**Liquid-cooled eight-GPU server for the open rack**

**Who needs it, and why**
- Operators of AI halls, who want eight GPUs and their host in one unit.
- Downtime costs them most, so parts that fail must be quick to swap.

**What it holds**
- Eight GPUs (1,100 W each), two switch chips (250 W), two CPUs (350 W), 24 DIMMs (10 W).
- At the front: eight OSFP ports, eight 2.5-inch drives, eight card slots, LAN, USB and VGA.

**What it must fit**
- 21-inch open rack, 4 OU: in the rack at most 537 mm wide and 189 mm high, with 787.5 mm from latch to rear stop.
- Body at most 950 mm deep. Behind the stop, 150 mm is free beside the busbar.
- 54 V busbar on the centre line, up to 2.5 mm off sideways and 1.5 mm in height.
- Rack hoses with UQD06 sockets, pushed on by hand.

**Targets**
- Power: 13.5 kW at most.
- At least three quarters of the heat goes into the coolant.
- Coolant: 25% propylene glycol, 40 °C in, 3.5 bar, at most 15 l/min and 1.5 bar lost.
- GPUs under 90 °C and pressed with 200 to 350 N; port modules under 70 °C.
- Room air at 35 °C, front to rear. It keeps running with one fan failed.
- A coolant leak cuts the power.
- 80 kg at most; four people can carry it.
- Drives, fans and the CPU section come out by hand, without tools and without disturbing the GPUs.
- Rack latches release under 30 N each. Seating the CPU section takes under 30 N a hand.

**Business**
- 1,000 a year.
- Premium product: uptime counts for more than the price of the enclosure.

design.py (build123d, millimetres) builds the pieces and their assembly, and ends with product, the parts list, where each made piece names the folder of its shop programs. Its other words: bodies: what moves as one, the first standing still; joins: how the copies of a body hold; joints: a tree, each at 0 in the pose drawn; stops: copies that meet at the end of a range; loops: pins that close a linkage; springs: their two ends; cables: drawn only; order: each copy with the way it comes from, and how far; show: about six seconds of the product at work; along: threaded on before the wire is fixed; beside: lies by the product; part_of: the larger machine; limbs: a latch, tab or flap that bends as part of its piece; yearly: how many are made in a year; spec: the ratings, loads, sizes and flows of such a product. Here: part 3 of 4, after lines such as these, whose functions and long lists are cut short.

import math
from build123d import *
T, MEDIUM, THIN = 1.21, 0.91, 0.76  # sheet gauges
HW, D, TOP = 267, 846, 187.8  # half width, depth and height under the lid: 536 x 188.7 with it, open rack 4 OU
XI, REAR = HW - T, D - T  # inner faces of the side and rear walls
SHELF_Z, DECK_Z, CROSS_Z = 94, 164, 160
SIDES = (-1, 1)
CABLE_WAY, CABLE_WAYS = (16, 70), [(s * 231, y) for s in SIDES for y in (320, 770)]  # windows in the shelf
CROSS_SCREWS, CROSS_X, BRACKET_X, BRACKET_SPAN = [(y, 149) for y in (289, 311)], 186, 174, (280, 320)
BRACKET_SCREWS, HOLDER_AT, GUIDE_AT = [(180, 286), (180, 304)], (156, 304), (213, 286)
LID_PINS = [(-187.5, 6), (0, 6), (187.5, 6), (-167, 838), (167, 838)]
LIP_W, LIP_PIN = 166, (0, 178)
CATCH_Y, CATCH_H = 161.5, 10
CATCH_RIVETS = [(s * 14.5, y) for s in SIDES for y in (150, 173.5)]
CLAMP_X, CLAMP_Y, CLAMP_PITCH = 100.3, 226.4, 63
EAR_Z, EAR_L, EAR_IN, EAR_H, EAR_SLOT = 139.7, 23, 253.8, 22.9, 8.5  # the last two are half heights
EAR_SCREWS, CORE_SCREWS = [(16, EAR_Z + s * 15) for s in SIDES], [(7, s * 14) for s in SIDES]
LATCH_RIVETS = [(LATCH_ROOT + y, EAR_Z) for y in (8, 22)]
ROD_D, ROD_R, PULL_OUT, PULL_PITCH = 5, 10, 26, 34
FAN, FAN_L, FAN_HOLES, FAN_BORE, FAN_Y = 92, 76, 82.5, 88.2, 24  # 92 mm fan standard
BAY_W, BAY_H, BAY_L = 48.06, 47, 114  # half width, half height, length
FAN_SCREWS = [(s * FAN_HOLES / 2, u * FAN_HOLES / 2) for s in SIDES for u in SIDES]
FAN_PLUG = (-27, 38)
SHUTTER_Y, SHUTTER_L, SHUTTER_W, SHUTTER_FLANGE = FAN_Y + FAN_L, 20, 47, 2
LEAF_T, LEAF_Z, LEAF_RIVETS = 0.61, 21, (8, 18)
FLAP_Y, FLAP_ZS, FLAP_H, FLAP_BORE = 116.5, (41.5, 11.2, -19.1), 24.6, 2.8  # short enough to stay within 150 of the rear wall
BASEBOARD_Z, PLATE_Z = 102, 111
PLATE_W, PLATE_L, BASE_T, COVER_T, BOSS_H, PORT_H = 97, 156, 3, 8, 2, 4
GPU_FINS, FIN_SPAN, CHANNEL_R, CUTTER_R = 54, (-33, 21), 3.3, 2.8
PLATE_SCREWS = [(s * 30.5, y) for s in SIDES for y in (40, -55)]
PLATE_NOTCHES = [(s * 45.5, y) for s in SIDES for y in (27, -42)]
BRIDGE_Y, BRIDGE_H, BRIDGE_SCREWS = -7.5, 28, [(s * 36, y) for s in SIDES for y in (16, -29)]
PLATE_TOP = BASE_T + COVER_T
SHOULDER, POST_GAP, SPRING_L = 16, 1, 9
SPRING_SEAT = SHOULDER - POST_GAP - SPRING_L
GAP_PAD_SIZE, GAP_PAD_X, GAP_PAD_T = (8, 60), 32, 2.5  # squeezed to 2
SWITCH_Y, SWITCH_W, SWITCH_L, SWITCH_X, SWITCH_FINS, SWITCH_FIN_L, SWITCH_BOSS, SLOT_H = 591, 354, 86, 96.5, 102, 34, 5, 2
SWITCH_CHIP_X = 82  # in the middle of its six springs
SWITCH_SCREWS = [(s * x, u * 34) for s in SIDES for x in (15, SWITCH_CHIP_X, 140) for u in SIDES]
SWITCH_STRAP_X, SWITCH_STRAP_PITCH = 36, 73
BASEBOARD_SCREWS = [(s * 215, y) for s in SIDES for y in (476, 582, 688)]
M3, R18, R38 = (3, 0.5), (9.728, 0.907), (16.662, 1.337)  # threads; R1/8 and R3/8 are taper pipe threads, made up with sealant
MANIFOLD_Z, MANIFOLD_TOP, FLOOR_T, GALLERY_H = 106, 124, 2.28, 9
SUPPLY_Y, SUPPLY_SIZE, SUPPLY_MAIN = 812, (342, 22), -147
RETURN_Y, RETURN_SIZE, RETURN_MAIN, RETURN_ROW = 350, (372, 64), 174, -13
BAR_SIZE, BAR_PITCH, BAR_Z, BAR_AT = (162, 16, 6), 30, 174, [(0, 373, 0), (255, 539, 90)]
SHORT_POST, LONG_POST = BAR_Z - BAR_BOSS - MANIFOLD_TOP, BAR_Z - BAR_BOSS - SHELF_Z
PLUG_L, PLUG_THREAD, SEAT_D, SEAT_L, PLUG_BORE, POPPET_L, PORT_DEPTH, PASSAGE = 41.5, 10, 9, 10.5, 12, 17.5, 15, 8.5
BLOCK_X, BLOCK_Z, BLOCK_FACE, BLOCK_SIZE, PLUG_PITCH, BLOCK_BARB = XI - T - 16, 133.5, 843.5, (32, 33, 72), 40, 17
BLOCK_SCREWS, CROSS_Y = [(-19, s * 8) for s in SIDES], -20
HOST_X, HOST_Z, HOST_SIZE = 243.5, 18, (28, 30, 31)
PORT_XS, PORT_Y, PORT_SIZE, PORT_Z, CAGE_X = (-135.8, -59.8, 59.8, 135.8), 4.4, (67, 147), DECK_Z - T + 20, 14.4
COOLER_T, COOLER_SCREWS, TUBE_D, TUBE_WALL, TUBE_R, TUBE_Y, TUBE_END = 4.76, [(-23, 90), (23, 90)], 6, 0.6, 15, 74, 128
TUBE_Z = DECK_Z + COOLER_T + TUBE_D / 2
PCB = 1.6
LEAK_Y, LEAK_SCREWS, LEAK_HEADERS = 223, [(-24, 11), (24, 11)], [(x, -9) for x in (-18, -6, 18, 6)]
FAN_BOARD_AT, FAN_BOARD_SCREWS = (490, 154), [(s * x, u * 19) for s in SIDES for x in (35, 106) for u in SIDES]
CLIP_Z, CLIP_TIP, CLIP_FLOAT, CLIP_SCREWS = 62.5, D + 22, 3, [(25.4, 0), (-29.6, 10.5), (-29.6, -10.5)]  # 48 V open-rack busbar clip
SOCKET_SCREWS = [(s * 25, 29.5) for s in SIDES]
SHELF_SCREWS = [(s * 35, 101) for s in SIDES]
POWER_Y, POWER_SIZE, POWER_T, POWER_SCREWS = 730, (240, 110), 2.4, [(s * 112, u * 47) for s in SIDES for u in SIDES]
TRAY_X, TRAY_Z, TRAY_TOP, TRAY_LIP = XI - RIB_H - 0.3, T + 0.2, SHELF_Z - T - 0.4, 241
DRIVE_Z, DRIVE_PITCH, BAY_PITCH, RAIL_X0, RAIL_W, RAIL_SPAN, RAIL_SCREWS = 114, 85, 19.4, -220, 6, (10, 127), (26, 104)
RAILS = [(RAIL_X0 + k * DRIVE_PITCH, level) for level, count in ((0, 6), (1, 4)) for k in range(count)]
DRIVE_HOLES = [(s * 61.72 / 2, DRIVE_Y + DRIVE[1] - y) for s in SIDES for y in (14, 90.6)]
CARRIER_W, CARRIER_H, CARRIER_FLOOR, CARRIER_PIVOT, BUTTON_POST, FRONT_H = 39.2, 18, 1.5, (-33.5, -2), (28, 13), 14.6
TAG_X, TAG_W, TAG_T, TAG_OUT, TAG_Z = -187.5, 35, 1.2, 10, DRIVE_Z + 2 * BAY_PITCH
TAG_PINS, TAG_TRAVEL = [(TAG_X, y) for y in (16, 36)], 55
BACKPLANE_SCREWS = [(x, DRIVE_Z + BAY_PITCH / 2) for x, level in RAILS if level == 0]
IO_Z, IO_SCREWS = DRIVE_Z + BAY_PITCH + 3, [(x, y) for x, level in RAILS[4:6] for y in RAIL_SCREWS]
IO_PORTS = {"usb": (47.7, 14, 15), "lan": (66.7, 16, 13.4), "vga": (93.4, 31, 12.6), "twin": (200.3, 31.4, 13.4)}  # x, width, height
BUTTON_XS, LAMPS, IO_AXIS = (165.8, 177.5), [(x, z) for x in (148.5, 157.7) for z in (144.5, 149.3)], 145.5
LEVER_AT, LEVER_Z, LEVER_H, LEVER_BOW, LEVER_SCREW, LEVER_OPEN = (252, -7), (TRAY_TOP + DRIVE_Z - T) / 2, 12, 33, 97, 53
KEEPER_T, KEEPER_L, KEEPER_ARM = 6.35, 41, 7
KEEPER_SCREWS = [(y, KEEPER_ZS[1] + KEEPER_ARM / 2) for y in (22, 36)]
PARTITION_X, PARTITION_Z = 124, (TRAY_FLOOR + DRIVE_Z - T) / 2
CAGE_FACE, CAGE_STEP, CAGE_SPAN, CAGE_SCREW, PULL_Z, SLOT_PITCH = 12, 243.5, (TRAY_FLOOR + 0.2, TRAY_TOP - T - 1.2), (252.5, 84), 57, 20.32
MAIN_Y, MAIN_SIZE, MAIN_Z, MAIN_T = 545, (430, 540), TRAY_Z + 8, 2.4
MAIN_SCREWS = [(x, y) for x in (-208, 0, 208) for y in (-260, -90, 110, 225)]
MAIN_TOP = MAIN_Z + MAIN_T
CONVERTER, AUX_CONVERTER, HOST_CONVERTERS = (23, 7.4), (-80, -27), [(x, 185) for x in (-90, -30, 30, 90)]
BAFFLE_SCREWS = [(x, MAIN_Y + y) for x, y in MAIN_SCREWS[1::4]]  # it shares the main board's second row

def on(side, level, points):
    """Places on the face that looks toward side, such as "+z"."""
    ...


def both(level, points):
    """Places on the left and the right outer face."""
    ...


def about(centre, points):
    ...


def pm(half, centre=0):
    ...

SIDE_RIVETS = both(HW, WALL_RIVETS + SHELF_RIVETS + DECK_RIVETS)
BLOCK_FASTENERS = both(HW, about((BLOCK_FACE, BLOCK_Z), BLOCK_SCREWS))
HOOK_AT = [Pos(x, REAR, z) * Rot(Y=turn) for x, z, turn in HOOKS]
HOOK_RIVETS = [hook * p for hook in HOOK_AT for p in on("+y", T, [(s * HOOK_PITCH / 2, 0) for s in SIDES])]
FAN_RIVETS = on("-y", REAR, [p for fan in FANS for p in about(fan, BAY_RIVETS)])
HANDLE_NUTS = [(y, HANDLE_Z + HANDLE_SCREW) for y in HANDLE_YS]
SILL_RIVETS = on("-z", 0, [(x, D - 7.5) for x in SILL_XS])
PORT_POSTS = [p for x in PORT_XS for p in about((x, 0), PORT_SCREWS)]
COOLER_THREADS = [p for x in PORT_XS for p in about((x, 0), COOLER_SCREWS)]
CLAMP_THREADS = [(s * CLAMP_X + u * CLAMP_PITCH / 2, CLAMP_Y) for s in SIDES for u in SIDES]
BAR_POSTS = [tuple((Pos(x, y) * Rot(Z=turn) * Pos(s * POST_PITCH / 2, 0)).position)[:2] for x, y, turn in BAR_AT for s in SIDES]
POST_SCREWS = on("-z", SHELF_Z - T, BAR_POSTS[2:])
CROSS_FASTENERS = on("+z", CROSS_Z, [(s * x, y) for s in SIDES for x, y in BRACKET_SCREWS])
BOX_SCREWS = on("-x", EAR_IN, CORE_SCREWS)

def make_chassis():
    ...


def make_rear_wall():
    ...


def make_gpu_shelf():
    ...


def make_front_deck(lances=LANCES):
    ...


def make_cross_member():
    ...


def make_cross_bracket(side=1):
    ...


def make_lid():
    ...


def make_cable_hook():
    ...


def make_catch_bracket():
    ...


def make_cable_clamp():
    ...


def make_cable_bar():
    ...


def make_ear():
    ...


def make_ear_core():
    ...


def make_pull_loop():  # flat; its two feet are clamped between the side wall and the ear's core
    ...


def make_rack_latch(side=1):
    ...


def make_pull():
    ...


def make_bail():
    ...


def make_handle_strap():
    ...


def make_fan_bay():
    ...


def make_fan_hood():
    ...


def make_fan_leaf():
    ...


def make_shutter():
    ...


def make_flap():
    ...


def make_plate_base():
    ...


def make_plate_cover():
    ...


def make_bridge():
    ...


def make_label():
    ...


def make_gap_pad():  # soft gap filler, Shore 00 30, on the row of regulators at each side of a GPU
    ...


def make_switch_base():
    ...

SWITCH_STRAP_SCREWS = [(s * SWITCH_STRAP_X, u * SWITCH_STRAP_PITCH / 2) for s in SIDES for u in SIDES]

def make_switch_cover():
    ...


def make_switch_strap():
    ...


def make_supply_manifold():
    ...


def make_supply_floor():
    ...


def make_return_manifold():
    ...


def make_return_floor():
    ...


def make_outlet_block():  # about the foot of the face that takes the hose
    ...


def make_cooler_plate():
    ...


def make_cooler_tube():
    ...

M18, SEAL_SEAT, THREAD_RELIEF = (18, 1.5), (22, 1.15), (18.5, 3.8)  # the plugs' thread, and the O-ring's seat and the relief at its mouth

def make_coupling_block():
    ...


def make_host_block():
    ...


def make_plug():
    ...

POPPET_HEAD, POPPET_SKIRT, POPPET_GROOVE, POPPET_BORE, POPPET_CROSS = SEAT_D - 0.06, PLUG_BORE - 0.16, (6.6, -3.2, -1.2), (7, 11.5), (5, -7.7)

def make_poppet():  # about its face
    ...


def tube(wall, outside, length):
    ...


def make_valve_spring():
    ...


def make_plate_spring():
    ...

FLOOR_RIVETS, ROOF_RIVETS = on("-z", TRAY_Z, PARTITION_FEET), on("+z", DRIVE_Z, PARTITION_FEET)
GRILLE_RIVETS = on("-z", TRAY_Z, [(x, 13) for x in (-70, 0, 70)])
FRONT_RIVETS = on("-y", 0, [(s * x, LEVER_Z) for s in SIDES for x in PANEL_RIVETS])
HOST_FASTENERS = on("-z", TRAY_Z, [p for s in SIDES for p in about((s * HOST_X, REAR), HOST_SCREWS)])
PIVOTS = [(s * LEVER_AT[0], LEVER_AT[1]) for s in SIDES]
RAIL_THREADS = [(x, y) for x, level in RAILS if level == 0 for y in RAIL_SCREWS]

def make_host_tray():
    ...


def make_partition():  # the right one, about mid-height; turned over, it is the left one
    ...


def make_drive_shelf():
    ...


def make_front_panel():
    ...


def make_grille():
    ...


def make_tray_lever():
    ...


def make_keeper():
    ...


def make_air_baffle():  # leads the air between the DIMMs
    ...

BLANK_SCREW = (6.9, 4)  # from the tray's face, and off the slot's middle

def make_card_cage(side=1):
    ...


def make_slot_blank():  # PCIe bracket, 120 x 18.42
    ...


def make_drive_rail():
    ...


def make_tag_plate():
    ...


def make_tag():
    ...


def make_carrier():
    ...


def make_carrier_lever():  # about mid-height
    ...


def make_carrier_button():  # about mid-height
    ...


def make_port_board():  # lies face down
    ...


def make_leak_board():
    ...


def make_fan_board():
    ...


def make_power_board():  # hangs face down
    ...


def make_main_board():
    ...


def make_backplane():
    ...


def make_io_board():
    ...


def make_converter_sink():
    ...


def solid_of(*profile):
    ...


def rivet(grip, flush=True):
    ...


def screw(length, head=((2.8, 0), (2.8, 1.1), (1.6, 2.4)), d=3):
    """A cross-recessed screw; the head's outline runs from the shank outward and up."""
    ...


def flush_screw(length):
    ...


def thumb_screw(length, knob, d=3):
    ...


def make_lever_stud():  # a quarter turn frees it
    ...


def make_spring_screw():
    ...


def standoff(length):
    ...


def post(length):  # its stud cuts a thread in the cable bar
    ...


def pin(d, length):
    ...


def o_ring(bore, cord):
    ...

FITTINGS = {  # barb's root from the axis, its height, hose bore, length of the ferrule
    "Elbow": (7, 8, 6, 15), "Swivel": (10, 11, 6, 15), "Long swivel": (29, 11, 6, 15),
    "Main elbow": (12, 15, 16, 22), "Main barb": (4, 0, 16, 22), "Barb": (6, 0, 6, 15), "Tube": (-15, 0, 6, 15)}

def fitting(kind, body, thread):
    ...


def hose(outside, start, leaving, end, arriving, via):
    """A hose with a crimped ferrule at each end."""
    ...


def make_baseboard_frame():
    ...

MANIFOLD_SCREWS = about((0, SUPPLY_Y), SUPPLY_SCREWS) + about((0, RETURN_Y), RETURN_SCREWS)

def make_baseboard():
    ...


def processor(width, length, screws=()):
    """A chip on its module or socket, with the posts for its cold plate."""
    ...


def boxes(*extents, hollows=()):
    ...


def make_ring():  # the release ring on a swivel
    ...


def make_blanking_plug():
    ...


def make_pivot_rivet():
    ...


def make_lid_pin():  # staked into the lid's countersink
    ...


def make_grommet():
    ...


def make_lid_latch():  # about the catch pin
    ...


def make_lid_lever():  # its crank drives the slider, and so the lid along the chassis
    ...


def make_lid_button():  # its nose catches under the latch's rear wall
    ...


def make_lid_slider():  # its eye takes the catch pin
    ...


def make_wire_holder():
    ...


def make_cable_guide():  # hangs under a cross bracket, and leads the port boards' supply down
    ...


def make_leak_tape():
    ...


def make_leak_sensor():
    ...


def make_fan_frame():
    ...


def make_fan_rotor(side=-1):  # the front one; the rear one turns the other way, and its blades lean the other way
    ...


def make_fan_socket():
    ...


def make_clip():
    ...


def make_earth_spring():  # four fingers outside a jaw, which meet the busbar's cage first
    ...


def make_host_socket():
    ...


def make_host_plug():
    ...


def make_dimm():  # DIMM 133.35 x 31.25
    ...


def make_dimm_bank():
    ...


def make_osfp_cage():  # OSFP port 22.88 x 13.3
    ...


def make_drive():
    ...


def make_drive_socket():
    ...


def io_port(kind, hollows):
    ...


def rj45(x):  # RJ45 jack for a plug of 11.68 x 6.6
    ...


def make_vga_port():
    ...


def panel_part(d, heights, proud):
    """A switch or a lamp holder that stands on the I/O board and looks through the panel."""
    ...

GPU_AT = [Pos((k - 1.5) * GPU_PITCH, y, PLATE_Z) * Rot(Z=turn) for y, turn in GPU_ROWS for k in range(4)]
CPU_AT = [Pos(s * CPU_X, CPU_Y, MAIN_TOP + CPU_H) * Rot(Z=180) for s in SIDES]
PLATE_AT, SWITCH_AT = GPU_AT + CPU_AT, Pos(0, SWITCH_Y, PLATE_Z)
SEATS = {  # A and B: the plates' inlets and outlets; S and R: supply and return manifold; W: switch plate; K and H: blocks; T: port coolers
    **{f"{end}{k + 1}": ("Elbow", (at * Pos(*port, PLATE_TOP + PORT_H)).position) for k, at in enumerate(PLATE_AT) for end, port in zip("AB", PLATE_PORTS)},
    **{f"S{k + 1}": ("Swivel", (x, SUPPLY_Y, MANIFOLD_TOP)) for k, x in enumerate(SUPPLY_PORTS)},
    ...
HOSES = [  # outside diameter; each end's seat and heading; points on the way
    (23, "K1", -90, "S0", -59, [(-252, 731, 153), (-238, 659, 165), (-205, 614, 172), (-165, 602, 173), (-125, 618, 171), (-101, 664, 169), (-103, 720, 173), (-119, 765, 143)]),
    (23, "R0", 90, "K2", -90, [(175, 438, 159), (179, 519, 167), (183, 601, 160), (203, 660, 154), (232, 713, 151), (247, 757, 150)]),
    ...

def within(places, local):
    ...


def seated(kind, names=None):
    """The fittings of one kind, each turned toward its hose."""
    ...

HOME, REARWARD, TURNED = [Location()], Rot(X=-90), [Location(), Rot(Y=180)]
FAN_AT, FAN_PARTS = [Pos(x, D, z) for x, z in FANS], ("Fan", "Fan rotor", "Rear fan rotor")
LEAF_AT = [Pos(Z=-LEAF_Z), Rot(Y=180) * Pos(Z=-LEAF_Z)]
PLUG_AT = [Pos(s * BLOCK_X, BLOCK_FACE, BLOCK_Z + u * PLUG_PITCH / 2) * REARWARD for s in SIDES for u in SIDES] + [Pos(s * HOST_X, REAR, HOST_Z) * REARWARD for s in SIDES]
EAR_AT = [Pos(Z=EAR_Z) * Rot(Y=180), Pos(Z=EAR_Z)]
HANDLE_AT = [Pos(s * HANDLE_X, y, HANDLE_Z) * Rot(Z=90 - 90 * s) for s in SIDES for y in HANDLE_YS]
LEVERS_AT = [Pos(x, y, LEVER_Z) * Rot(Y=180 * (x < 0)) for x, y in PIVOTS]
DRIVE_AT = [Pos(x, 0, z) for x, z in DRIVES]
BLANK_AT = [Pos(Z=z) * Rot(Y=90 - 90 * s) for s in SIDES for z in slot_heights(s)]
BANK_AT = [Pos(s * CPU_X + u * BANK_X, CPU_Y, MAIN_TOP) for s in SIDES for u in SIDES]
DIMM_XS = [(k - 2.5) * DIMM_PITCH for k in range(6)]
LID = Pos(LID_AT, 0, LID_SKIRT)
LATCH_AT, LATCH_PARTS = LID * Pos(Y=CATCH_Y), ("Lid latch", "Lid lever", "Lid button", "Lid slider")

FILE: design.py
SENSOR_AT = [*within(PLATE_AT, [Pos(Z=PLATE_TOP + BOSS_H)]), *[SWITCH_AT * Pos(s * 112.5, 0, PLATE_TOP + SWITCH_BOSS) * Rot(Z=90 * s) for s in SIDES],
             *[Pos(x, RETURN_Y + 51.5, MANIFOLD_TOP) for x in (-125, 135)]]
SPRUNG = within(PLATE_AT, [Pos(p) for p in PLATE_SCREWS]) + [SWITCH_AT * Pos(p) for p in SWITCH_SCREWS]
RED, BLUE = [f"S{k}" for k in range(1, 9)] + ["R1", "W2", "W3"], [f"R{k}" for k in range(2, 10)] + ["S9", "W4", "W5"]
PORT_BOARDS = [Pos(x, 0, PORT_Z + PCB) * Rot(Y=180) for x in PORT_XS]
POWER_Z = SHELF_Z - 10
POWER_AT = Pos(0, POWER_Y, POWER_Z) * Rot(Y=180)
CONVERTER_AT = [POWER_AT * Pos(*AUX_CONVERTER, POWER_T)] + [Pos(x, MAIN_Y + y, MAIN_TOP) for x, y in HOST_CONVERTERS]

AT = {
    "Side rivet": SIDE_RIVETS, "Cross screw": both(HW, CROSS_SCREWS), "Latch rivet": both(HW, LATCH_RIVETS), "Cable hook": HOOK_AT, "Hook rivet": HOOK_RIVETS, "Shelf screw": on("+y", D, SHELF_SCREWS),
    "Sill rivet": SILL_RIVETS, "Grommet": on("+z", SHELF_Z, CABLE_WAYS), "Handle nut": on("+x", -XI, HANDLE_NUTS) + on("-x", XI, HANDLE_NUTS),
    "Bail": HANDLE_AT, "Handle strap": HANDLE_AT, "Handle screw": both(HW + T, HANDLE_NUTS),
    "Bracket screw": CROSS_FASTENERS, "Wire holder": [Pos(s * HOLDER_AT[0], HOLDER_AT[1], CROSS_Z) for s in SIDES],
    "Cable guide": [Pos(s * GUIDE_AT[0], GUIDE_AT[1], CROSS_Z - 2 * T) for s in SIDES], "Guide screw": [Pos(s * GUIDE_AT[0], GUIDE_AT[1], CROSS_Z - T) for s in SIDES],
    "Ear": EAR_AT, "Ear core": EAR_AT, "Pull loop": EAR_AT, "Ear screw": both(HW, EAR_SCREWS), "Core screw": within(EAR_AT, BOX_SCREWS),

    "Left rack latch": [Pos(Z=EAR_Z)], "Right rack latch": [Pos(Z=EAR_Z)],

    "Lid": [LID], "Lid pin": [LID * p for p in on("-z", MEDIUM, LID_PINS)], **dict.fromkeys(LATCH_PARTS, [LATCH_AT]), "Lip pin": on("-y", D, [LIP_PIN]),
    "Catch bracket": [Pos(Z=DECK_Z)], "Catch rivet": on("+z", DECK_Z + T, CATCH_RIVETS), "Catch pin": [Pos(0, CATCH_Y, DECK_Z + CATCH_H - T)],
    "Cable clamp": [Pos(s * CLAMP_X, CLAMP_Y, DECK_Z) for s in SIDES], "Clamp screw": on("+z", DECK_Z + T, CLAMP_THREADS),
    "Cable bar": [Pos(x, y, BAR_Z) * Rot(Z=turn) for x, y, turn in BAR_AT], "Bar screw": on("-z", MANIFOLD_Z, BAR_POSTS[:2]),
    "Short post": on("+z", MANIFOLD_TOP, BAR_POSTS[:2]), "Long post": on("+z", SHELF_Z, BAR_POSTS[2:]), "Post screw": POST_SCREWS,
    "Fan bay": FAN_AT, "Fan hood": FAN_AT, "Bay rivet": FAN_RIVETS, "Fan leaf": within(FAN_AT, LEAF_AT),
    "Leaf rivet": within(within(FAN_AT, LEAF_AT), on("+x", BAY_W + LEAF_T, [(y, 0) for y in LEAF_RIVETS])),
    "Fan socket": within(FAN_AT, [Pos(FAN_PLUG[0], 0, FAN_PLUG[1])]), **dict.fromkeys(FAN_PARTS, within(FAN_AT, [Pos(Y=FAN_Y) * REARWARD])),
    "Shutter": within(FAN_AT, [Pos(Y=SHUTTER_Y) * REARWARD]), "Fan screw": within(FAN_AT, on("+y", SHUTTER_Y + SHUTTER_FLANGE, FAN_SCREWS)), "Flap": within(FAN_AT, [Pos(0, FLAP_Y, z) for z in FLAP_ZS]),
    "Busbar clip": [Pos(Z=CLIP_Z)], **dict.fromkeys(("Clip contact", "Earth spring"), [Pos(Z=CLIP_Z) * t for t in TURNED]),
    "Clip washer": on("+y", REAR + 0.1, about((0, CLIP_Z), CLIP_SCREWS)),
    "Clip screw": on("+y", REAR + 1.6, about((0, CLIP_Z), CLIP_SCREWS)), "Socket standoff": on("-y", D, SOCKET_SCREWS), "Socket screw": on("-y", D - 13, SOCKET_SCREWS),
    "Power board": [POWER_AT], "Bus converter": CONVERTER_AT, "Converter sink": within(CONVERTER_AT, [Pos(Z=CONVERTER[1])]),
    "Power standoff": on("-z", SHELF_Z, about((0, POWER_Y), POWER_SCREWS)),
    "Power screw": on("-z", POWER_Z - POWER_T, about((0, POWER_Y), POWER_SCREWS)),
    "Fan board": [Plane((8 - HW, *FAN_BOARD_AT), (0, 1, 0), (1, 0, 0)).location], "Wall standoff": on("+x", -HW, about(FAN_BOARD_AT, FAN_BOARD_SCREWS)),
    "Wall screw": on("+x", 8 + PCB - HW, about(FAN_BOARD_AT, FAN_BOARD_SCREWS)),
    "Leak board": [Pos(0, LEAK_Y, DECK_Z - T + 6)], "Leak standoff": on("+z", DECK_Z - T, about((0, LEAK_Y), LEAK_SCREWS)),
    "Leak screw": on("+z", DECK_Z - T + 6 + PCB, about((0, LEAK_Y), LEAK_SCREWS)), "Leak tape": [Pos(Z=DECK_Z)],
    "Teal port board": PORT_BOARDS[:2], "Blue port board": PORT_BOARDS[2:], "OSFP cage": [Pos(x + s * CAGE_X, 0, PORT_Z) for x in PORT_XS for s in SIDES],
    "Port pad": [Pos(x + s * CAGE_X, 0, DECK_Z + COOLER_T) for x in PORT_XS for s in SIDES],
    "Port standoff": on("+z", DECK_Z - T, PORT_POSTS), "Port screw": on("+z", PORT_Z + PCB, PORT_POSTS),
    "Cooler plate": [Pos(x, 0, DECK_Z) for x in PORT_XS], "Cooler tube": [Pos(x, 0, TUBE_Z) for x in PORT_XS], "Cooler screw": on("+z", DECK_Z + COOLER_T, COOLER_THREADS),
    "Baseboard screw": on("+z", SHELF_Z + 4, BASEBOARD_SCREWS), "GPU": GPU_AT, "Switch chip": [SWITCH_AT * Pos(X=s * SWITCH_CHIP_X) for s in SIDES],
    "Thermal pad": within(GPU_AT, [Pos(Y=sum(FIN_SPAN) / 2)]) + [SWITCH_AT * Pos(X=s * SWITCH_CHIP_X) * Rot(Z=90) for s in SIDES] + within(CPU_AT, [Pos(Y=sum(FIN_SPAN) / 2)]),
    "Gap pad": within(GPU_AT, [Pos(s * GAP_PAD_X, BRIDGE_Y, -GAP_PAD_T) for s in SIDES]), "Plate base": PLATE_AT, "Plate cover": PLATE_AT, "Bridge": within(GPU_AT, [Pos(Z=PLATE_TOP)]),
    "Bridge screw": within(GPU_AT, on("+z", PLATE_TOP + T, BRIDGE_SCREWS)) + within([SWITCH_AT], on("+z", PLATE_TOP + T, SWITCH_STRAP_SCREWS)),
    "Label": within(GPU_AT, [Pos(0, 28.5, PLATE_TOP)]) + [SWITCH_AT * Pos(Z=PLATE_TOP)], "Leak sensor": SENSOR_AT,
    "Plate spring": [p * Pos(Z=SPRING_SEAT) for p in SPRUNG], "Spring screw": [p * Pos(Z=-POST_GAP) for p in SPRUNG],
    "Switch base": [SWITCH_AT * Rot(Z=turn) for turn in (180, 0)], "Switch cover": [SWITCH_AT], "Switch strap": [SWITCH_AT * Pos(s * SWITCH_STRAP_X, 0, PLATE_TOP) for s in SIDES],
    **dict.fromkeys(("Supply manifold", "Supply floor"), [Pos(0, SUPPLY_Y, MANIFOLD_Z)]), **dict.fromkeys(("Return manifold", "Return floor"), [Pos(0, RETURN_Y, MANIFOLD_Z)]),
    "Manifold screw": on("+z", MANIFOLD_TOP - 3, MANIFOLD_SCREWS), "Outlet block": [Pos(RETURN_MAIN, RETURN_Y, MANIFOLD_TOP)],
    **{kind: seated(kind) for kind in ("Elbow", "Long swivel", "Main elbow", "Main barb", "Barb")}, "Swivel": seated("Swivel", RED) + seated("Swivel", BLUE),
    "Red ring": seated("Swivel", RED), "Blue ring": seated("Swivel", BLUE), "Red collar": seated("Long swivel", RED), "Blue collar": seated("Long swivel", BLUE),
    "Coupling block": [Pos(s * BLOCK_X, BLOCK_FACE, BLOCK_Z) for s in SIDES], "Block screw": BLOCK_FASTENERS,
    "Blanking plug": on("-z", BLOCK_Z - BLOCK_SIZE[2] / 2, [(s * BLOCK_X, BLOCK_FACE + CROSS_Y) for s in SIDES]),
    "Host block": [Pos(s * HOST_X, REAR, HOST_Z) for s in SIDES], "Host screw": HOST_FASTENERS,
    "Plug": PLUG_AT, "Poppet": within(PLUG_AT, [Pos(Z=PLUG_L)]), "Poppet seal": within(PLUG_AT, [Pos(Z=PLUG_L + sum(POPPET_GROOVE[1:]) / 2)]),
    "Valve spring": within(PLUG_AT, [Pos(Z=-PORT_DEPTH)]), "Port seal": within(PLUG_AT, [Pos(Z=-0.575)]),
    "Supply band": [PLUG_AT[k] * Pos(Z=10.25) for k in (0, 1, 4)], "Return band": [PLUG_AT[k] * Pos(Z=10.25) for k in (2, 3, 5)],
    "Partition": [Pos(Z=PARTITION_Z) * t for t in TURNED], "Floor rivet": FLOOR_RIVETS + GRILLE_RIVETS, "Roof rivet": ROOF_RIVETS, "Front rivet": FRONT_RIVETS,
    "Tray lever": LEVERS_AT, "Pivot rivet": on("+z", DRIVE_Z, PIVOTS), "Keeper": [Pos(X=s * (XI - KEEPER_T / 2)) for s in SIDES], "Keeper screw": both(HW, KEEPER_SCREWS),
    **dict.fromkeys(("Stud sleeve", "Lever stud"), [Pos(s * LEVER_SCREW, LEVER_AT[1], LEVER_Z) * Rot(X=90) for s in SIDES]),
    "Slot blank": BLANK_AT, "Blank screw": within(BLANK_AT, on("+x", CAGE_STEP + MEDIUM, [BLANK_SCREW])),
    "Cage pull": [Pos(s * CAGE_SCREW[0], -T, PULL_Z) for s in SIDES], "Pull screw": on("+y", 0, [(s * CAGE_SCREW[0], PULL_Z + u * PULL_PITCH / 2) for s in SIDES for u in SIDES]),
    "Cage screw": on("-y", -T, [(s * CAGE_SCREW[0], CAGE_SCREW[1]) for s in SIDES]),
    "Drive rail": [Pos(x, 0, DRIVE_Z + level * BAY_PITCH) for x, level in RAILS], "Rail screw": on("+z", TAG_Z + MEDIUM, RAIL_THREADS[:4]) + on("+z", TAG_Z, RAIL_THREADS[4:8]),
    "Tag plate": [Pos(Z=TAG_Z)], "Tag pin": on("+z", TAG_Z, TAG_PINS), "Pull-out tag": [Pos(Z=TAG_Z + MEDIUM + 0.1)],
    "Backplane": [Pos(Y=RAIL_SPAN[1] + PCB) * Rot(X=90)], "Backplane screw": on("+y", RAIL_SPAN[1] + PCB, BACKPLANE_SCREWS),
    "Drive socket": within(DRIVE_AT, [Pos(Z=CARRIER_FLOOR)]), "Drive": within(DRIVE_AT, [Pos(Z=CARRIER_FLOOR)]), "Carrier": DRIVE_AT,
    **dict.fromkeys(("Carrier lever", "Carrier button"), within(DRIVE_AT, [Pos(Z=CARRIER_FLOOR + FRONT_H / 2)])),
    "Drive screw": within(DRIVE_AT, on("-z", 0, DRIVE_HOLES)), "Carrier screw": within(DRIVE_AT, on("+z", CARRIER_FLOOR + FRONT_H, [CARRIER_PIVOT, BUTTON_POST])),
    "IO board": [Pos(Z=IO_Z)], "IO spacer": on("+z", IO_Z - 3, IO_SCREWS), "IO screw": on("+z", IO_Z + PCB, IO_SCREWS),
    **{name: [Pos(x, 0, IO_Z + PCB)] for name, (x, _, _) in zip(("USB port", "LAN port", "VGA port", "Twin LAN port"), IO_PORTS.values())},
    "Push button": [Pos(X=x) for x in BUTTON_XS], "Lamp holder": [Pos(X=x) for x, z in LAMPS[::2]],
    "Main board": [Pos(0, MAIN_Y, MAIN_Z)], "Main standoff": on("+z", TRAY_Z, about((0, MAIN_Y), MAIN_SCREWS)),
    "Main screw": on("+z", MAIN_TOP, [p for p in about((0, MAIN_Y), MAIN_SCREWS) if p not in BAFFLE_SCREWS]) + on("+z", MAIN_TOP + THIN, BAFFLE_SCREWS),
    "CPU": CPU_AT, "DIMM bank": BANK_AT, "DIMM": within(BANK_AT, [Pos(x, 0, 2) for x in DIMM_XS]), "Host plug": [Pos(Z=MAIN_TOP)],
}


def placed(name, piece):
    return [place * piece for place in AT.get(name, HOME)]


if __name__ == "__main__":
    assembly = Compound(children=[
        *placed("Chassis", make_chassis()),  # Chassis
        *placed("Rear wall", make_rear_wall()),  # Rear wall
        *placed("GPU shelf", make_gpu_shelf()),  # GPU shelf
        *placed("Front deck", make_front_deck()),  # Front deck
        *placed("Cross member", make_cross_member()),  # Cross member
        *placed("Left cross bracket", make_cross_bracket(-1)),  # Left cross bracket
        *placed("Right cross bracket", make_cross_bracket(1)),  # Right cross bracket
        *placed("Bracket screw", screw(5)),  # Bracket screw
        *placed("Wire holder", make_wire_holder()),  # Wire holder
        *placed("Cable guide", make_cable_guide()),  # Cable guide
        *placed("Guide screw", screw(8)),  # Guide screw
        *placed("Side rivet", rivet(2 * T)),  # Side rivet
        *placed("Cross screw", flush_screw(5)),  # Cross screw
        *placed("Latch rivet", rivet(2 * T)),  # Latch rivet
        *placed("Cable hook", make_cable_hook()),  # Cable hook
        *placed("Hook rivet", rivet(2 * T)),  # Hook rivet
        *placed("Shelf screw", flush_screw(5)),  # Shelf screw
        *placed("Sill rivet", rivet(2 * T)),  # Sill rivet
        *placed("Grommet", make_grommet()),  # Grommet
        *placed("Handle nut", solid_of((2, -0.9), (2.7, -0.9), (2.7, 0), (3.95, 0), (3.95, 2), (2, 2))),  # Handle nut
        *placed("Bail", make_bail()),  # Bail
        *placed("Handle strap", make_handle_strap()),  # Handle strap
        *placed("Handle screw", thumb_screw(6, 12, 4)),  # Handle screw
        *placed("Ear", make_ear()),  # Ear
        *placed("Ear core", make_ear_core()),  # Ear core
        *placed("Core screw", flush_screw(5)),  # Core screw
        *placed("Ear screw", flush_screw(10)),  # Ear screw
        *placed("Pull loop", make_pull_loop()),  # Pull loop
        *placed("Left rack latch", make_rack_latch(-1)),  # Left rack latch
        *placed("Right rack latch", make_rack_latch(1)),  # Right rack latch
        *placed("Lid", make_lid()),  # Lid
        *placed("Lid pin", make_lid_pin()),  # Lid pin
        *placed("Lip pin", pin(3, 10)),  # Lip pin
        *placed("Lid latch", make_lid_latch()),  # Lid latch
        *placed("Lid lever", make_lid_lever()),  # Lid lever
        *placed("Lid slider", make_lid_slider()),  # Lid slider
        *placed("Lid button", make_lid_button()),  # Lid button
        *placed("Catch bracket", make_catch_bracket()),  # Catch bracket
        *placed("Catch rivet", rivet(2 * T)),  # Catch rivet
        *placed("Catch pin", standoff(8)),  # Catch pin
        *placed("Cable clamp", make_cable_clamp()),  # Cable clamp
        *placed("Clamp screw", screw(5)),  # Clamp screw
        *placed("Cable bar", make_cable_bar()),  # Cable bar
        *placed("Bar screw", screw(25)),  # Bar screw
        *placed("Short post", post(SHORT_POST)),  # Short post
        *placed("Long post", post(LONG_POST)),  # Long post
        *placed("Post screw", flush_screw(8)),  # Post screw
        *placed("Fan bay", make_fan_bay()),  # Fan bay
        *placed("Fan hood", make_fan_hood()),  # Fan hood
        *placed("Bay rivet", rivet(T + THIN)),  # Bay rivet
        *placed("Fan leaf", make_fan_leaf()),  # Fan leaf
        *placed("Leaf rivet", rivet(THIN + LEAF_T, False)),  # Leaf rivet
        *placed("Fan socket", make_fan_socket()),  # Fan socket
        *placed("Fan", make_fan_frame()),  # Fan

        *placed("Fan rotor", make_fan_rotor()),  # Fan rotor
        *placed("Rear fan rotor", make_fan_rotor(1)),  # Rear fan rotor
        *placed("Shutter", make_shutter()),  # Shutter

        *placed("Fan screw", screw(8, ((3.1, 0), (3.1, 1), (2.6, 1.8)), 4.8)),  # Fan screw
        *placed("Flap", make_flap()),  # Flap
        *placed("Busbar clip", make_clip()),  # Busbar clip
        *placed("Clip contact", boxes(((2.9, 3.6), (D + 3, CLIP_TIP - 6), pm(17)), ((2.9, 3.6), (D + 2, D + 3), pm(12)))),  # Clip contact
        *placed("Earth spring", make_earth_spring()),  # Earth spring
        *placed("Clip washer", tube(8.4, 20, 1.5)),  # Clip washer
        *placed("Clip screw", screw(6)),  # Clip screw
        *placed("Host socket", make_host_socket()),  # Host socket
        *placed("Socket standoff", standoff(10)),  # Socket standoff
        *placed("Socket screw", screw(8)),  # Socket screw
        *placed("Power board", make_power_board()),  # Power board
        *placed("Bus converter", boxes((pm(CONVERTER[0] / 2), pm(CONVERTER[0] / 2), (0, CONVERTER[1])))),  # Bus converter
        *placed("Converter sink", make_converter_sink()),  # Converter sink
        *placed("Power standoff", standoff(10)),  # Power standoff
        *placed("Power screw", screw(8)),  # Power screw
        *placed("Fan board", make_fan_board()),  # Fan board
        *placed("Wall standoff", standoff(8)),  # Wall standoff
        *placed("Wall screw", screw(6)),  # Wall screw
        *placed("Leak board", make_leak_board()),  # Leak board
        *placed("Leak standoff", standoff(6)),  # Leak standoff
        *placed("Leak screw", screw(6)),  # Leak screw
        *placed("Leak tape", make_leak_tape()),  # Leak tape
        *placed("Teal port board", make_port_board()),  # Teal port board
        *placed("Blue port board", make_port_board()),  # Blue port board
        *placed("OSFP cage", make_osfp_cage()),  # OSFP cage
        *placed("Port pad", boxes((pm(8.5), (17, 55), (0, 1)))),  # Port pad
        *placed("Port standoff", standoff(20)),  # Port standoff
        *placed("Port screw", screw(6)),  # Port screw
        *placed("Cooler plate", make_cooler_plate()),  # Cooler plate
        *placed("Cooler tube", make_cooler_tube()),  # Cooler tube
        *placed("Cooler screw", screw(8)),  # Cooler screw
        *placed("Baseboard frame", make_baseboard_frame()),  # Baseboard frame
        *placed("Baseboard", make_baseboard()),  # Baseboard
        *placed("Baseboard screw", screw(8)),  # Baseboard screw
        *placed("GPU", processor(PLATE_W, 152, PLATE_NOTCHES)),  # GPU
        *placed("Switch chip", boxes((pm(27), pm(22), (BASEBOARD_Z - PLATE_Z, -0.2)))),  # Switch chip
        *placed("Thermal pad", boxes((pm(22), pm(27), (-0.2, 0)))),  # Thermal pad
        *placed("Gap pad", make_gap_pad()),  # Gap pad
        *placed("Plate base", make_plate_base()),  # Plate base
        *placed("Plate cover", make_plate_cover()),  # Plate cover
        *placed("Bridge", make_bridge()),  # Bridge
        *placed("Bridge screw", flush_screw(5)),  # Bridge screw
        *placed("Label", make_label()),  # Label
        *placed("Leak sensor", make_leak_sensor()),  # Leak sensor
        *placed("Plate spring", make_plate_spring()),  # Plate spring
        *placed("Spring screw", make_spring_screw()),  # Spring screw
        *placed("Switch base", make_switch_base()),  # Switch base
        *placed("Switch cover", make_switch_cover()),  # Switch cover
        *placed("Switch strap", make_switch_strap()),  # Switch strap
        *placed("Supply manifold", make_supply_manifold()),  # Supply manifold
        *placed("Supply floor", make_supply_floor()),  # Supply floor
        *placed("Return manifold", make_return_manifold()),  # Return manifold
        *placed("Return floor", make_return_floor()),  # Return floor
        *placed("Outlet block", make_outlet_block()),  # Outlet block
        *placed("Manifold screw", screw(20)),  # Manifold screw
        *placed("Elbow", fitting("Elbow", 12, R18[0])),  # Elbow
        *placed("Swivel", fitting("Swivel", 16, R18[0])),  # Swivel
        *placed("Red ring", make_ring()),  # Red ring
        *placed("Blue ring", make_ring()),  # Blue ring
        *placed("Long swivel", fitting("Long swivel", 16, R18[0])),  # Long swivel
        *placed("Red collar", make_ring()),  # Red collar
        *placed("Blue collar", make_ring()),  # Blue collar
        *placed("Main elbow", fitting("Main elbow", 21, R38[0])),  # Main elbow
        *placed("Main barb", fitting("Main barb", 19, R38[0])),  # Main barb
        *placed("Barb", fitting("Barb", 12, R18[0])),  # Barb
        *placed("Coupling block", make_coupling_block()),  # Coupling block
        *placed("Block screw", flush_screw(8)),  # Block screw
        *placed("Blanking plug", make_blanking_plug()),  # Blanking plug
        *placed("Host block", make_host_block()),  # Host block
        *placed("Host screw", flush_screw(8)),  # Host screw
        *placed("Plug", make_plug()),  # Plug
        *placed("Poppet", make_poppet()),  # Poppet
        *placed("Poppet seal", o_ring(6.5, 1.5)),  # Poppet seal
        *placed("Valve spring", make_valve_spring()),  # Valve spring
        *placed("Port seal", o_ring(18, 1.5)),  # Port seal
        *placed("Supply band", o_ring(17.8, 1.5)),  # Supply band
        *placed("Return band", o_ring(17.8, 1.5)),  # Return band
        *placed("Host tray", make_host_tray()),  # Host tray
        *placed("Partition", make_partition()),  # Partition
        *placed("Drive shelf", make_drive_shelf()),  # Drive shelf
        *placed("Front panel", make_front_panel()),  # Front panel
        *placed("Grille", make_grille()),  # Grille
        *placed("Floor rivet", rivet(2 * T)),  # Floor rivet
        *placed("Roof rivet", rivet(2 * T)),  # Roof rivet
        *placed("Front rivet", rivet(2 * T, False)),  # Front rivet
        *placed("Tray lever", make_tray_lever()),  # Tray lever
        *placed("Pivot rivet", make_pivot_rivet()),  # Pivot rivet
        *placed("Keeper", make_keeper()),  # Keeper
        *placed("Keeper screw", flush_screw(5)),  # Keeper screw
        *placed("Stud sleeve", Pos(Z=-6) * tube(2, 7.1, 6)),  # Stud sleeve
        *placed("Lever stud", make_lever_stud()),  # Lever stud
        *placed("Left card cage", make_card_cage(-1)),  # Left card cage
        *placed("Right card cage", make_card_cage(1)),  # Right card cage
        *placed("Slot blank", make_slot_blank()),  # Slot blank
        *placed("Blank screw", screw(4)),  # Blank screw
        *placed("Cage pull", make_pull()),  # Cage pull
        *placed("Pull screw", screw(6)),  # Pull screw
        *placed("Cage screw", thumb_screw(5, 10)),  # Cage screw
        *placed("Drive rail", make_drive_rail()),  # Drive rail
        *placed("Rail screw", screw(45)),  # Rail screw
        *placed("Tag plate", make_tag_plate()),  # Tag plate
        *placed("Tag pin", make_lid_pin()),  # Tag pin
        *placed("Pull-out tag", make_tag()),  # Pull-out tag
        *placed("Backplane", make_backplane()),  # Backplane
        *placed("Backplane screw", screw(8)),  # Backplane screw
        *placed("Drive socket", make_drive_socket()),  # Drive socket
        *placed("Drive", make_drive()),  # Drive
        *placed("Drive screw", flush_screw(4)),  # Drive screw
        *placed("Carrier", make_carrier()),  # Carrier
        *placed("Carrier lever", make_carrier_lever()),  # Carrier lever
        *placed("Carrier button", make_carrier_button()),  # Carrier button
        *placed("Carrier screw", screw(6.5, ((3.2, 0), (3.2, 0.6), (2, 1.3)), 2.2)),  # Carrier screw
        *placed("IO board", make_io_board()),  # IO board
        *placed("IO spacer", tube(1.4, 6, 3)),  # IO spacer
        *placed("IO screw", screw(28)),  # IO screw
        *placed("USB port", io_port("usb", [(pm(6.3), 9, pm(2.6, z)) for z in (3.4, 11.6)])),  # USB port
        *placed("LAN port", io_port("lan", rj45(0))),  # LAN port
        *placed("VGA port", make_vga_port()),  # VGA port
        *placed("Twin LAN port", io_port("twin", rj45(-7.6) + rj45(7.6))),  # Twin LAN port
        *placed("Push button", panel_part(7, [IO_AXIS], 1.5)),  # Push button
        *placed("Lamp holder", panel_part(3, [z for x, z in LAMPS[:2]], 0.5)),  # Lamp holder
        *placed("Main board", make_main_board()),  # Main board
        *placed("Main standoff", standoff(8)),  # Main standoff
        *placed("Main screw", screw(8)),  # Main screw
        *placed("CPU", processor(78, 122)),  # CPU
        *placed("DIMM bank", make_dimm_bank()),  # DIMM bank
        *placed("DIMM", make_dimm()),  # DIMM
        *placed("Air baffle", make_air_baffle()),  # Air baffle
        *placed("Host plug", make_host_plug()),  # Host plug
        Location() * hose(*HOSES[0]),  # Hose 1-1
        Location() * hose(*HOSES[1]),  # Hose 2-1
        Location() * hose(*HOSES[2]),  # Hose 3-1
        Location() * hose(*HOSES[3]),  # Hose 4-1
        Location() * hose(*HOSES[4]),  # Hose 5-1
        Location() * hose(*HOSES[5]),  # Hose 6-1
        Location() * hose(*HOSES[6]),  # Hose 7-1
        Location() * hose(*HOSES[7]),  # Hose 8-1
        Location() * hose(*HOSES[8]),  # Hose 9-1
        Location() * hose(*HOSES[9]),  # Hose 10-1
        Location() * hose(*HOSES[10]),  # Hose 11-1
        Location() * hose(*HOSES[11]),  # Hose 12-1
        Location() * hose(*HOSES[12]),  # Hose 13-1
        Location() * hose(*HOSES[13]),  # Hose 14-1
        Location() * hose(*HOSES[14]),  # Hose 15-1
        Location() * hose(*HOSES[15]),  # Hose 16-1
        Location() * hose(*HOSES[16]),  # Hose 17-1
        Location() * hose(*HOSES[17]),  # Hose 18-1
        Location() * hose(*HOSES[18]),  # Hose 19-1
        Location() * hose(*HOSES[19]),  # Hose 20-1
        Location() * hose(*HOSES[20]),  # Hose 21-1
        Location() * hose(*HOSES[21]),  # Hose 22-1
        Location() * hose(*HOSES[22]),  # Hose 23-1
        Location() * hose(*HOSES[23]),  # Hose 24-1
        Location() * hose(*HOSES[24]),  # Hose 25-1
        Location() * hose(*HOSES[25]),  # Hose 26-1
        Location() * hose(*HOSES[26]),  # Hose 27-1
        Location() * hose(*HOSES[27]),  # Hose 28-1
        Location() * hose(*HOSES[28]),  # Hose 29-1
    ])

# ---- The product
def copies(name, start=0, stop=None):
    return [f"{name}-{k + 1}" for k in range(len(AT.get(name, HOME)))][start:stop]


def every(*names):
    return [copy for name in names for copy in copies(name)]


def share(k, count, *names):
    """The copies that belong to the k-th of count like units."""
    return [c for name in names for c in copies(name, k * len(AT[name]) // count, (k + 1) * len(AT[name]) // count)]


def joined(kind, small, large):
    """Joins the copies of small, in equal shares, to those of large."""
    small, large = [copies(x) if isinstance(x, str) else x for x in (small, large)]
    return [[copy, large[k * len(large) // len(small)], kind] for k, copy in enumerate(small)]


def put(what, way="+z", travel=200):
    return {"put": copies(what) if isinstance(what, str) else what, "from": [int(way[0] + "1") * (axis == way[1]) for axis in "xyz"], "travel": travel}


def fit(name, start=0, stop=None, travel=35, sign=1):
    """Steps that bring each fastener in along its own axis."""
    ways = {}
    for copy, place in zip(copies(name, start, stop), AT[name][start:stop]):
        ways.setdefault(tuple(round(sign * v) for v in Plane(place).z_dir), []).append(copy)
    return [{"put": names, "from": list(way), "travel": travel} for way, names in ways.items()]


def swung(what, place, axis, angle):
    return {**put(what, "-y", 40), "turn": {"at": list(place.position), "axis": axis, "angle": angle}}


def group(name, first, *steps):
    return {"group": name, "steps": [{"put": first}, *steps]}


def groups(name, start, stop):
    return [f"@{name} {k + 1}" for k in range(start, stop)]


def spot(place, *point):
    return list((place * Pos(*point)).position)


def made(material, finish, *names):
    return {name: {"folder": name.lower().replace(" ", "_"), "material": material, "finish": finish} for name in names}


def bought(what, finish, material, *names, **more):
    return {name: {"bought": what, "finish": finish, "material": material, **more} for name in names}


def thread(male, d, pitch, start, end, axis=2):
    return {"male": male, "d": d, "pitch": pitch, "from": [start * (k == axis) for k in range(3)], "to": [end * (k == axis) for k in range(3)]}


def tapped_at(points, top, depth):
    return [{"male": False, "d": 3, "pitch": 0.5, "from": [x, y, top], "to": [x, y, top - depth]} for x, y in points]


def fitting_copy(seat):
    kind, at = SEATS[seat]
    name = "Cooler tube" if kind == "Tube" else kind
    return min(zip(copies(name), AT[name]), key=lambda c: (c[1].position - Vector(at)).length)[0]


STEEL, ZINC, STAINLESS, BLACK = "galvanised steel DX51D", "zinc steel", "stainless steel 304", "black plastic"
BRIGHT = "stainless steel"
PIECES = {
    **made(STEEL, ZINC, "Chassis", "Rear wall", "GPU shelf", "Front deck", "Cross member", "Lid", "Cable hook", "Catch bracket", "Cable clamp", "Handle strap", "Fan bay", "Fan hood",
           "Host tray", "Partition", "Drive shelf", "Front panel", "Grille", "Left card cage", "Right card cage", "Slot blank", "Left cross bracket", "Right cross bracket", "Ear", "Tag plate"),
    **made(STAINLESS, BRIGHT, "Left rack latch", "Right rack latch", "Bail", "Pull loop", "Keeper", "Cage pull", "Bridge", "Switch strap", "Valve spring", "Coupling block", "Host block", "Plug", "Poppet"),
    **made("stainless spring steel 301", BRIGHT, "Fan leaf"), **made("spring steel", ZINC, "Plate spring"),
    **made("copper", "copper", "Plate base", "Plate cover", "Switch base", "Switch cover", "Supply manifold", "Supply floor", "Return manifold", "Return floor", "Outlet block", "Cooler plate", "Cooler tube"),
    **made("aluminium 6063-T6", "black paint", "Ear core"), **made("aluminium 6063-T6", "aluminium", "Drive rail", "Converter sink"), **made("aluminium A380", "#d4d6d8 paint", "Tray lever"),
    **made("PC-ABS V0", BLACK, "Shutter", "Cable bar", "Carrier", "Carrier lever"), **made("acetal (POM)", "#9acd45 plastic", "Carrier button"),
    "Flap": {"folder": "flap", "material": "PC-ABS V0", "finish": "#3a3d45 plastic", "flexible": True},
    **made("PC V0", "#2b2b2d plastic", "Label", "Air baffle"), "Pull-out tag": {"folder": "tag", "material": "PC V0", "finish": "#7d8791 plastic"}, **made("silicone", "grey rubber", "Gap pad"),
    **made("FR4", "#1f5f93 plastic", "Leak board", "Fan board", "Power board", "Main board", "Backplane", "IO board"),
    "Teal port board": {"folder": "port_board", "material": "FR4", "finish": "#2a8396 plastic"}, "Blue port board": {"folder": "port_board", "material": "FR4", "finish": "#27639c plastic"},
    **bought("steel blind rivet 3.2 x 6, countersunk", ZINC, "mild steel", "Side rivet", "Sill rivet", "Latch rivet", "Hook rivet", "Catch rivet", "Bay rivet", "Floor rivet", "Roof rivet", set=True),
    **bought("steel blind rivet 3.2 x 6, dome", ZINC, "mild steel", "Leaf rivet", "Front rivet", set=True),
    **bought("semi-tubular rivet 5 x 26, flat head", ZINC, "mild steel", "Pivot rivet", set=True),
    **bought("fan screw 4.8 x 8, low head, cross recess", "blackened steel", "mild steel", "Fan screw", threads=[thread(True, 4.8, -1.6, 0, -8)]),
    **{name: {"bought": f"ISO7045 M3x{length}"} for length, names in (
        (4, ["Blank screw"]), (5, ["Clamp screw", "Bracket screw"]), (6, ["Clip screw", "Wall screw", "Leak screw", "Port screw", "Pull screw"]), (20, ["Manifold screw"]), (25, ["Bar screw"]),
        (8, ["Socket screw", "Power screw", "Cooler screw", "Baseboard screw", "Backplane screw", "Main screw", "Guide screw"]), (28, ["IO screw"])) for name in names},
    **bought("pan head screw DIN 7985 M3 x 45, cross recess", ZINC, "mild steel", "Rail screw", threads=[thread(True, *M3, 0, -45)]),
    **bought("undercut countersunk screw M3 x 4, cross recess", BRIGHT, STAINLESS, "Drive screw", threads=[thread(True, 3, 0.5, -0.9, -4)]),  # a drive takes 3 of thread at most
    **bought("undercut countersunk screw M3 x 5, cross recess", BRIGHT, STAINLESS, "Shelf screw", "Cross screw", "Bridge screw", "Core screw", "Keeper screw", threads=[thread(True, 3, 0.5, -0.9, -5)]),
    **bought("undercut countersunk screw M3 x 8, cross recess", BRIGHT, STAINLESS, "Post screw", "Block screw", "Host screw", threads=[thread(True, 3, 0.5, -0.9, -8)]),
    **bought("undercut countersunk screw M3 x 10, cross recess", BRIGHT, STAINLESS, "Ear screw", threads=[thread(True, 3, 0.5, -0.9, -10)]),
    **bought("flange-head screw for plastics 2.2 x 6.5, cross recess", "blackened steel", "mild steel", "Carrier screw", threads=[thread(True, 2.2, -0.8, 0, -6.5)]),
    **bought("shoulder screw 4 x 16, M3", BRIGHT, STAINLESS, "Spring screw", threads=[thread(True, *M3, 0, -6)]),
    **bought("captive quarter-turn fastener, press-in 7", "#4a90e2 plastic", STAINLESS, "Lever stud", "Stud sleeve"),
    **bought("captive thumb screw M3 x 5", "#4a90e2 plastic", STAINLESS, "Cage screw", threads=[thread(True, *M3, 0, -5)]),
    **bought("captive thumb screw M4 x 6", BLACK, STAINLESS, "Handle screw", threads=[thread(True, 4, 0.7, 0, -6)]),
    **{f"{name} standoff": {"bought": f"STANDOFF M3x{length}"} for name, length in (("Socket", 10), ("Power", 10), ("Wall", 8), ("Main", 8), ("Leak", 6), ("Port", 20))},
    "Catch pin": {"bought": "STANDOFF M3x8"}, "Handle nut": {"bought": "CLINCH M4"}, "Lip pin": {"bought": "STUD M3x10"},
    **{name: {"bought": f"hexagon standoff M3 x {length}, self-tapping stud 3 x 8", "finish": ZINC, "material": "mild steel", "threads": [thread(False, *M3, 0, 10), thread(True, 3, -1.1, length, length + 8)]}
       for name, length in (("Short post", SHORT_POST), ("Long post", LONG_POST))},
    **bought("snap-in wire holder 31 x 8", BLACK, "PA6 V0", "Wire holder"), **bought("cable guide 33 x 26 with M3 insert", BLACK, "PA6 V0", "Cable guide", threads=[thread(False, *M3, 0, -8)]),
    **bought("shoulder rivet 5 x 1.5, head 7.6", ZINC, "mild steel", "Lid pin", "Tag pin", set=True), **bought("large washer 3.2 x 20 x 1.5", ZINC, "mild steel", "Clip washer"),
    **bought("spacer sleeve 3.2 x 6 x 3", "aluminium", "aluminium", "IO spacer"), **bought("snap-in edge grommet 16 x 70", BLACK, "PA6 V0", "Grommet"),
    **bought("flush lever latch 20 x 75, draws 14", ZINC, "zinc", "Lid latch", "Lid lever", "Lid slider"), **bought("flush lever latch 20 x 75, draws 14", "#6aa5e8 plastic", "ABS", "Lid button"),
    **{name: {"bought": "counter-rotating axial fan 92 x 76, 54 V 90 W 190 CFM 1200 Pa", "finish": "#33363d plastic", "material": "PBT-GF30 V0", "grams": grams} for name, grams in zip(FAN_PARTS, (230, 115, 115))},
    **bought("blind-mate fan socket, snap-in, float 1", BLACK, "PA6 V0", "Fan socket"),
    **bought("open-rack busbar clip 54 V 250 A, float 3", BLACK, "PBT-GF30 V0", "Busbar clip", grams=180,
             threads=[{"male": False, "d": 3, "pitch": 0.5, "from": [x, REAR + 0.1, z], "to": [x, REAR - 5, z]} for x, z in CLIP_SCREWS]),
    **bought("open-rack busbar clip 54 V 250 A, float 3", "silver", "copper", "Clip contact"), **bought("open-rack busbar clip 54 V 250 A, float 3", "nickel", "phosphor bronze", "Earth spring", flexible=True),
    **bought("blind-mate power and signal socket 54 V 30 A, float 1", BLACK, "PBT-GF30 V0", "Host socket"), **bought("blind-mate power and signal plug 54 V 30 A", BLACK, "PBT-GF30 V0", "Host plug"),
    **bought("leak sensing tape 14 wide, with end connectors", "#e3b565 plastic", "PET", "Leak tape"), **bought("leak sensing film with connectors", "#b9a24e plastic", "PET", "Leak sensor"),
    **bought("OSFP cage with connector", "nickel", "nickel silver", "OSFP cage", inside=BLACK),
    **bought("eight-GPU baseboard", ZINC, "aluminium", "Baseboard frame", grams=2500),  # sold complete with the GPUs and switch chips that are listed apart
    **bought("eight-GPU baseboard", BLACK, "FR4", "Baseboard", grams=2500,
             threads=tapped_at(MANIFOLD_SCREWS, MANIFOLD_Z, 7.5) + tapped_at(about((0, SWITCH_Y), SWITCH_SCREWS), PLATE_Z - POST_GAP, 7.5)),
    **bought("GPU chip 1100 W on its module", BLACK, "FR4", "GPU", grams=450, threads=tapped_at(PLATE_SCREWS, -POST_GAP, 7.5)),
    **bought("switch chip 250 W", BLACK, "silicon", "Switch chip", grams=50), **bought("bus converter module 54 V to 12 V 25 A, loss 9 W", BLACK, "FR4", "Bus converter", grams=14),
    **bought("CPU chip 350 W in its socket, with regulator", BRIGHT, "copper", "CPU", grams=350, threads=tapped_at(PLATE_SCREWS, -POST_GAP, 7.5)),
    **bought("phase-change thermal pad 44 x 54 x 0.2, 8 W/mK", "grey rubber", "silicone", "Thermal pad"), **bought("thermal pad with a sliding film 17 x 38 x 1, 6 W/mK", "grey rubber", "silicone", "Port pad"),
    **bought("DDR5 DIMM 64 GB 10 W", "green plastic", "FR4", "DIMM", grams=20), **bought("six DDR5 DIMM sockets", BLACK, "PA6-GF30 V0", "DIMM bank"),
    **bought("NVMe drive 2.5 inch x 15, 15 W", "aluminium", "aluminium", "Drive", grams=160, threads=tapped_at(DRIVE_HOLES, 0, -4)), **bought("U.2 drive socket", BLACK, "PA6-GF30 V0", "Drive socket"),
    **bought("stacked USB-A socket", "nickel", "brass", "USB port", inside="#1f5fa8 plastic", grams=6), **bought("RJ45 jack", "nickel", "brass", "LAN port", inside=BLACK, grams=6),
    **bought("twin RJ45 jack", "nickel", "brass", "Twin LAN port", inside=BLACK, grams=12), **bought("VGA socket", "#4350b8 plastic", "PBT-GF30 V0", "VGA port"),
    **bought("right-angle push button", "grey plastic", "PA6", "Push button"), **bought("right-angle holder with two LEDs", "grey plastic", "PA6", "Lamp holder"),
    **bought("swivel elbow hose barb R1/8, hose 6", BRIGHT, STAINLESS, "Elbow", threads=[thread(True, *R18, 0, -6)]),
    **bought("swivel elbow R1/8 with release ring, hose 6", BRIGHT, STAINLESS, "Swivel", threads=[thread(True, *R18, 0, -6)]),

    **bought("swivel elbow R1/8 with release ring, hose 6", "#e0403a plastic", "PPSU", "Red ring"), **bought("swivel elbow R1/8 with release ring, hose 6", "#2264b8 plastic", "PPSU", "Blue ring"),
    **bought("swivel elbow R1/8 with release ring and union nut, hose 6", BRIGHT, STAINLESS, "Long swivel", threads=[thread(True, *R18, 0, -6)]),

    **{name: {"bought": "swivel elbow R1/8 with release ring and union nut, hose 6", "finish": finish, "material": "PPSU"} for name, finish in (("Red collar", "#e0403a plastic"), ("Blue collar", "#2264b8 plastic"))},
    **bought("swivel elbow hose barb R3/8, hose 16", BRIGHT, STAINLESS, "Main elbow", threads=[thread(True, *R38, 0, -6)]),
    **bought("hose barb R3/8, hose 16", BRIGHT, STAINLESS, "Main barb", threads=[thread(True, *R38, 0, -5.5, 0)]),
    **bought("hose barb R1/8, hose 6", BRIGHT, STAINLESS, "Barb", threads=[thread(True, *R18, 0, -5.5, 0)]),
    **bought("socket screw plug R1/8", BRIGHT, STAINLESS, "Blanking plug", threads=[thread(True, *R18, 0, -5.5)]),
    **bought("ORING 6.5x1.5", "black rubber", "rubber EPDM", "Poppet seal"), **bought("ORING 18x1.5", "black rubber", "rubber EPDM", "Port seal"),
    **bought("ORING 17.8x1.5", "#2a8fdc rubber", "silicone", "Supply band"), **bought("ORING 17.8x1.5", "#d0352f rubber", "silicone", "Return band"),
    **{f"Hose {k + 1}": {"bought": f"braided EPDM hose {FITTINGS[SEATS[h[1]][0]][2]} x {h[0]} with crimped ferrules, 20 bar", "finish": "#3a3a3c rubber", "material": "rubber EPDM", "tube": h[0]}
       for k, h in enumerate(HOSES)},
}
PIECES["Plug"]["threads"] = [thread(True, *M18, -2, -PLUG_THREAD)]
HOSE_COPIES = [f"Hose {k + 1}-1" for k in range(len(HOSES))]
HOST_ELBOWS = [fitting_copy(seat) for seat in ("A9", "B9", "A10", "B10")]
PLUG_PARTS = ("Plug", "Port seal", "Valve spring")
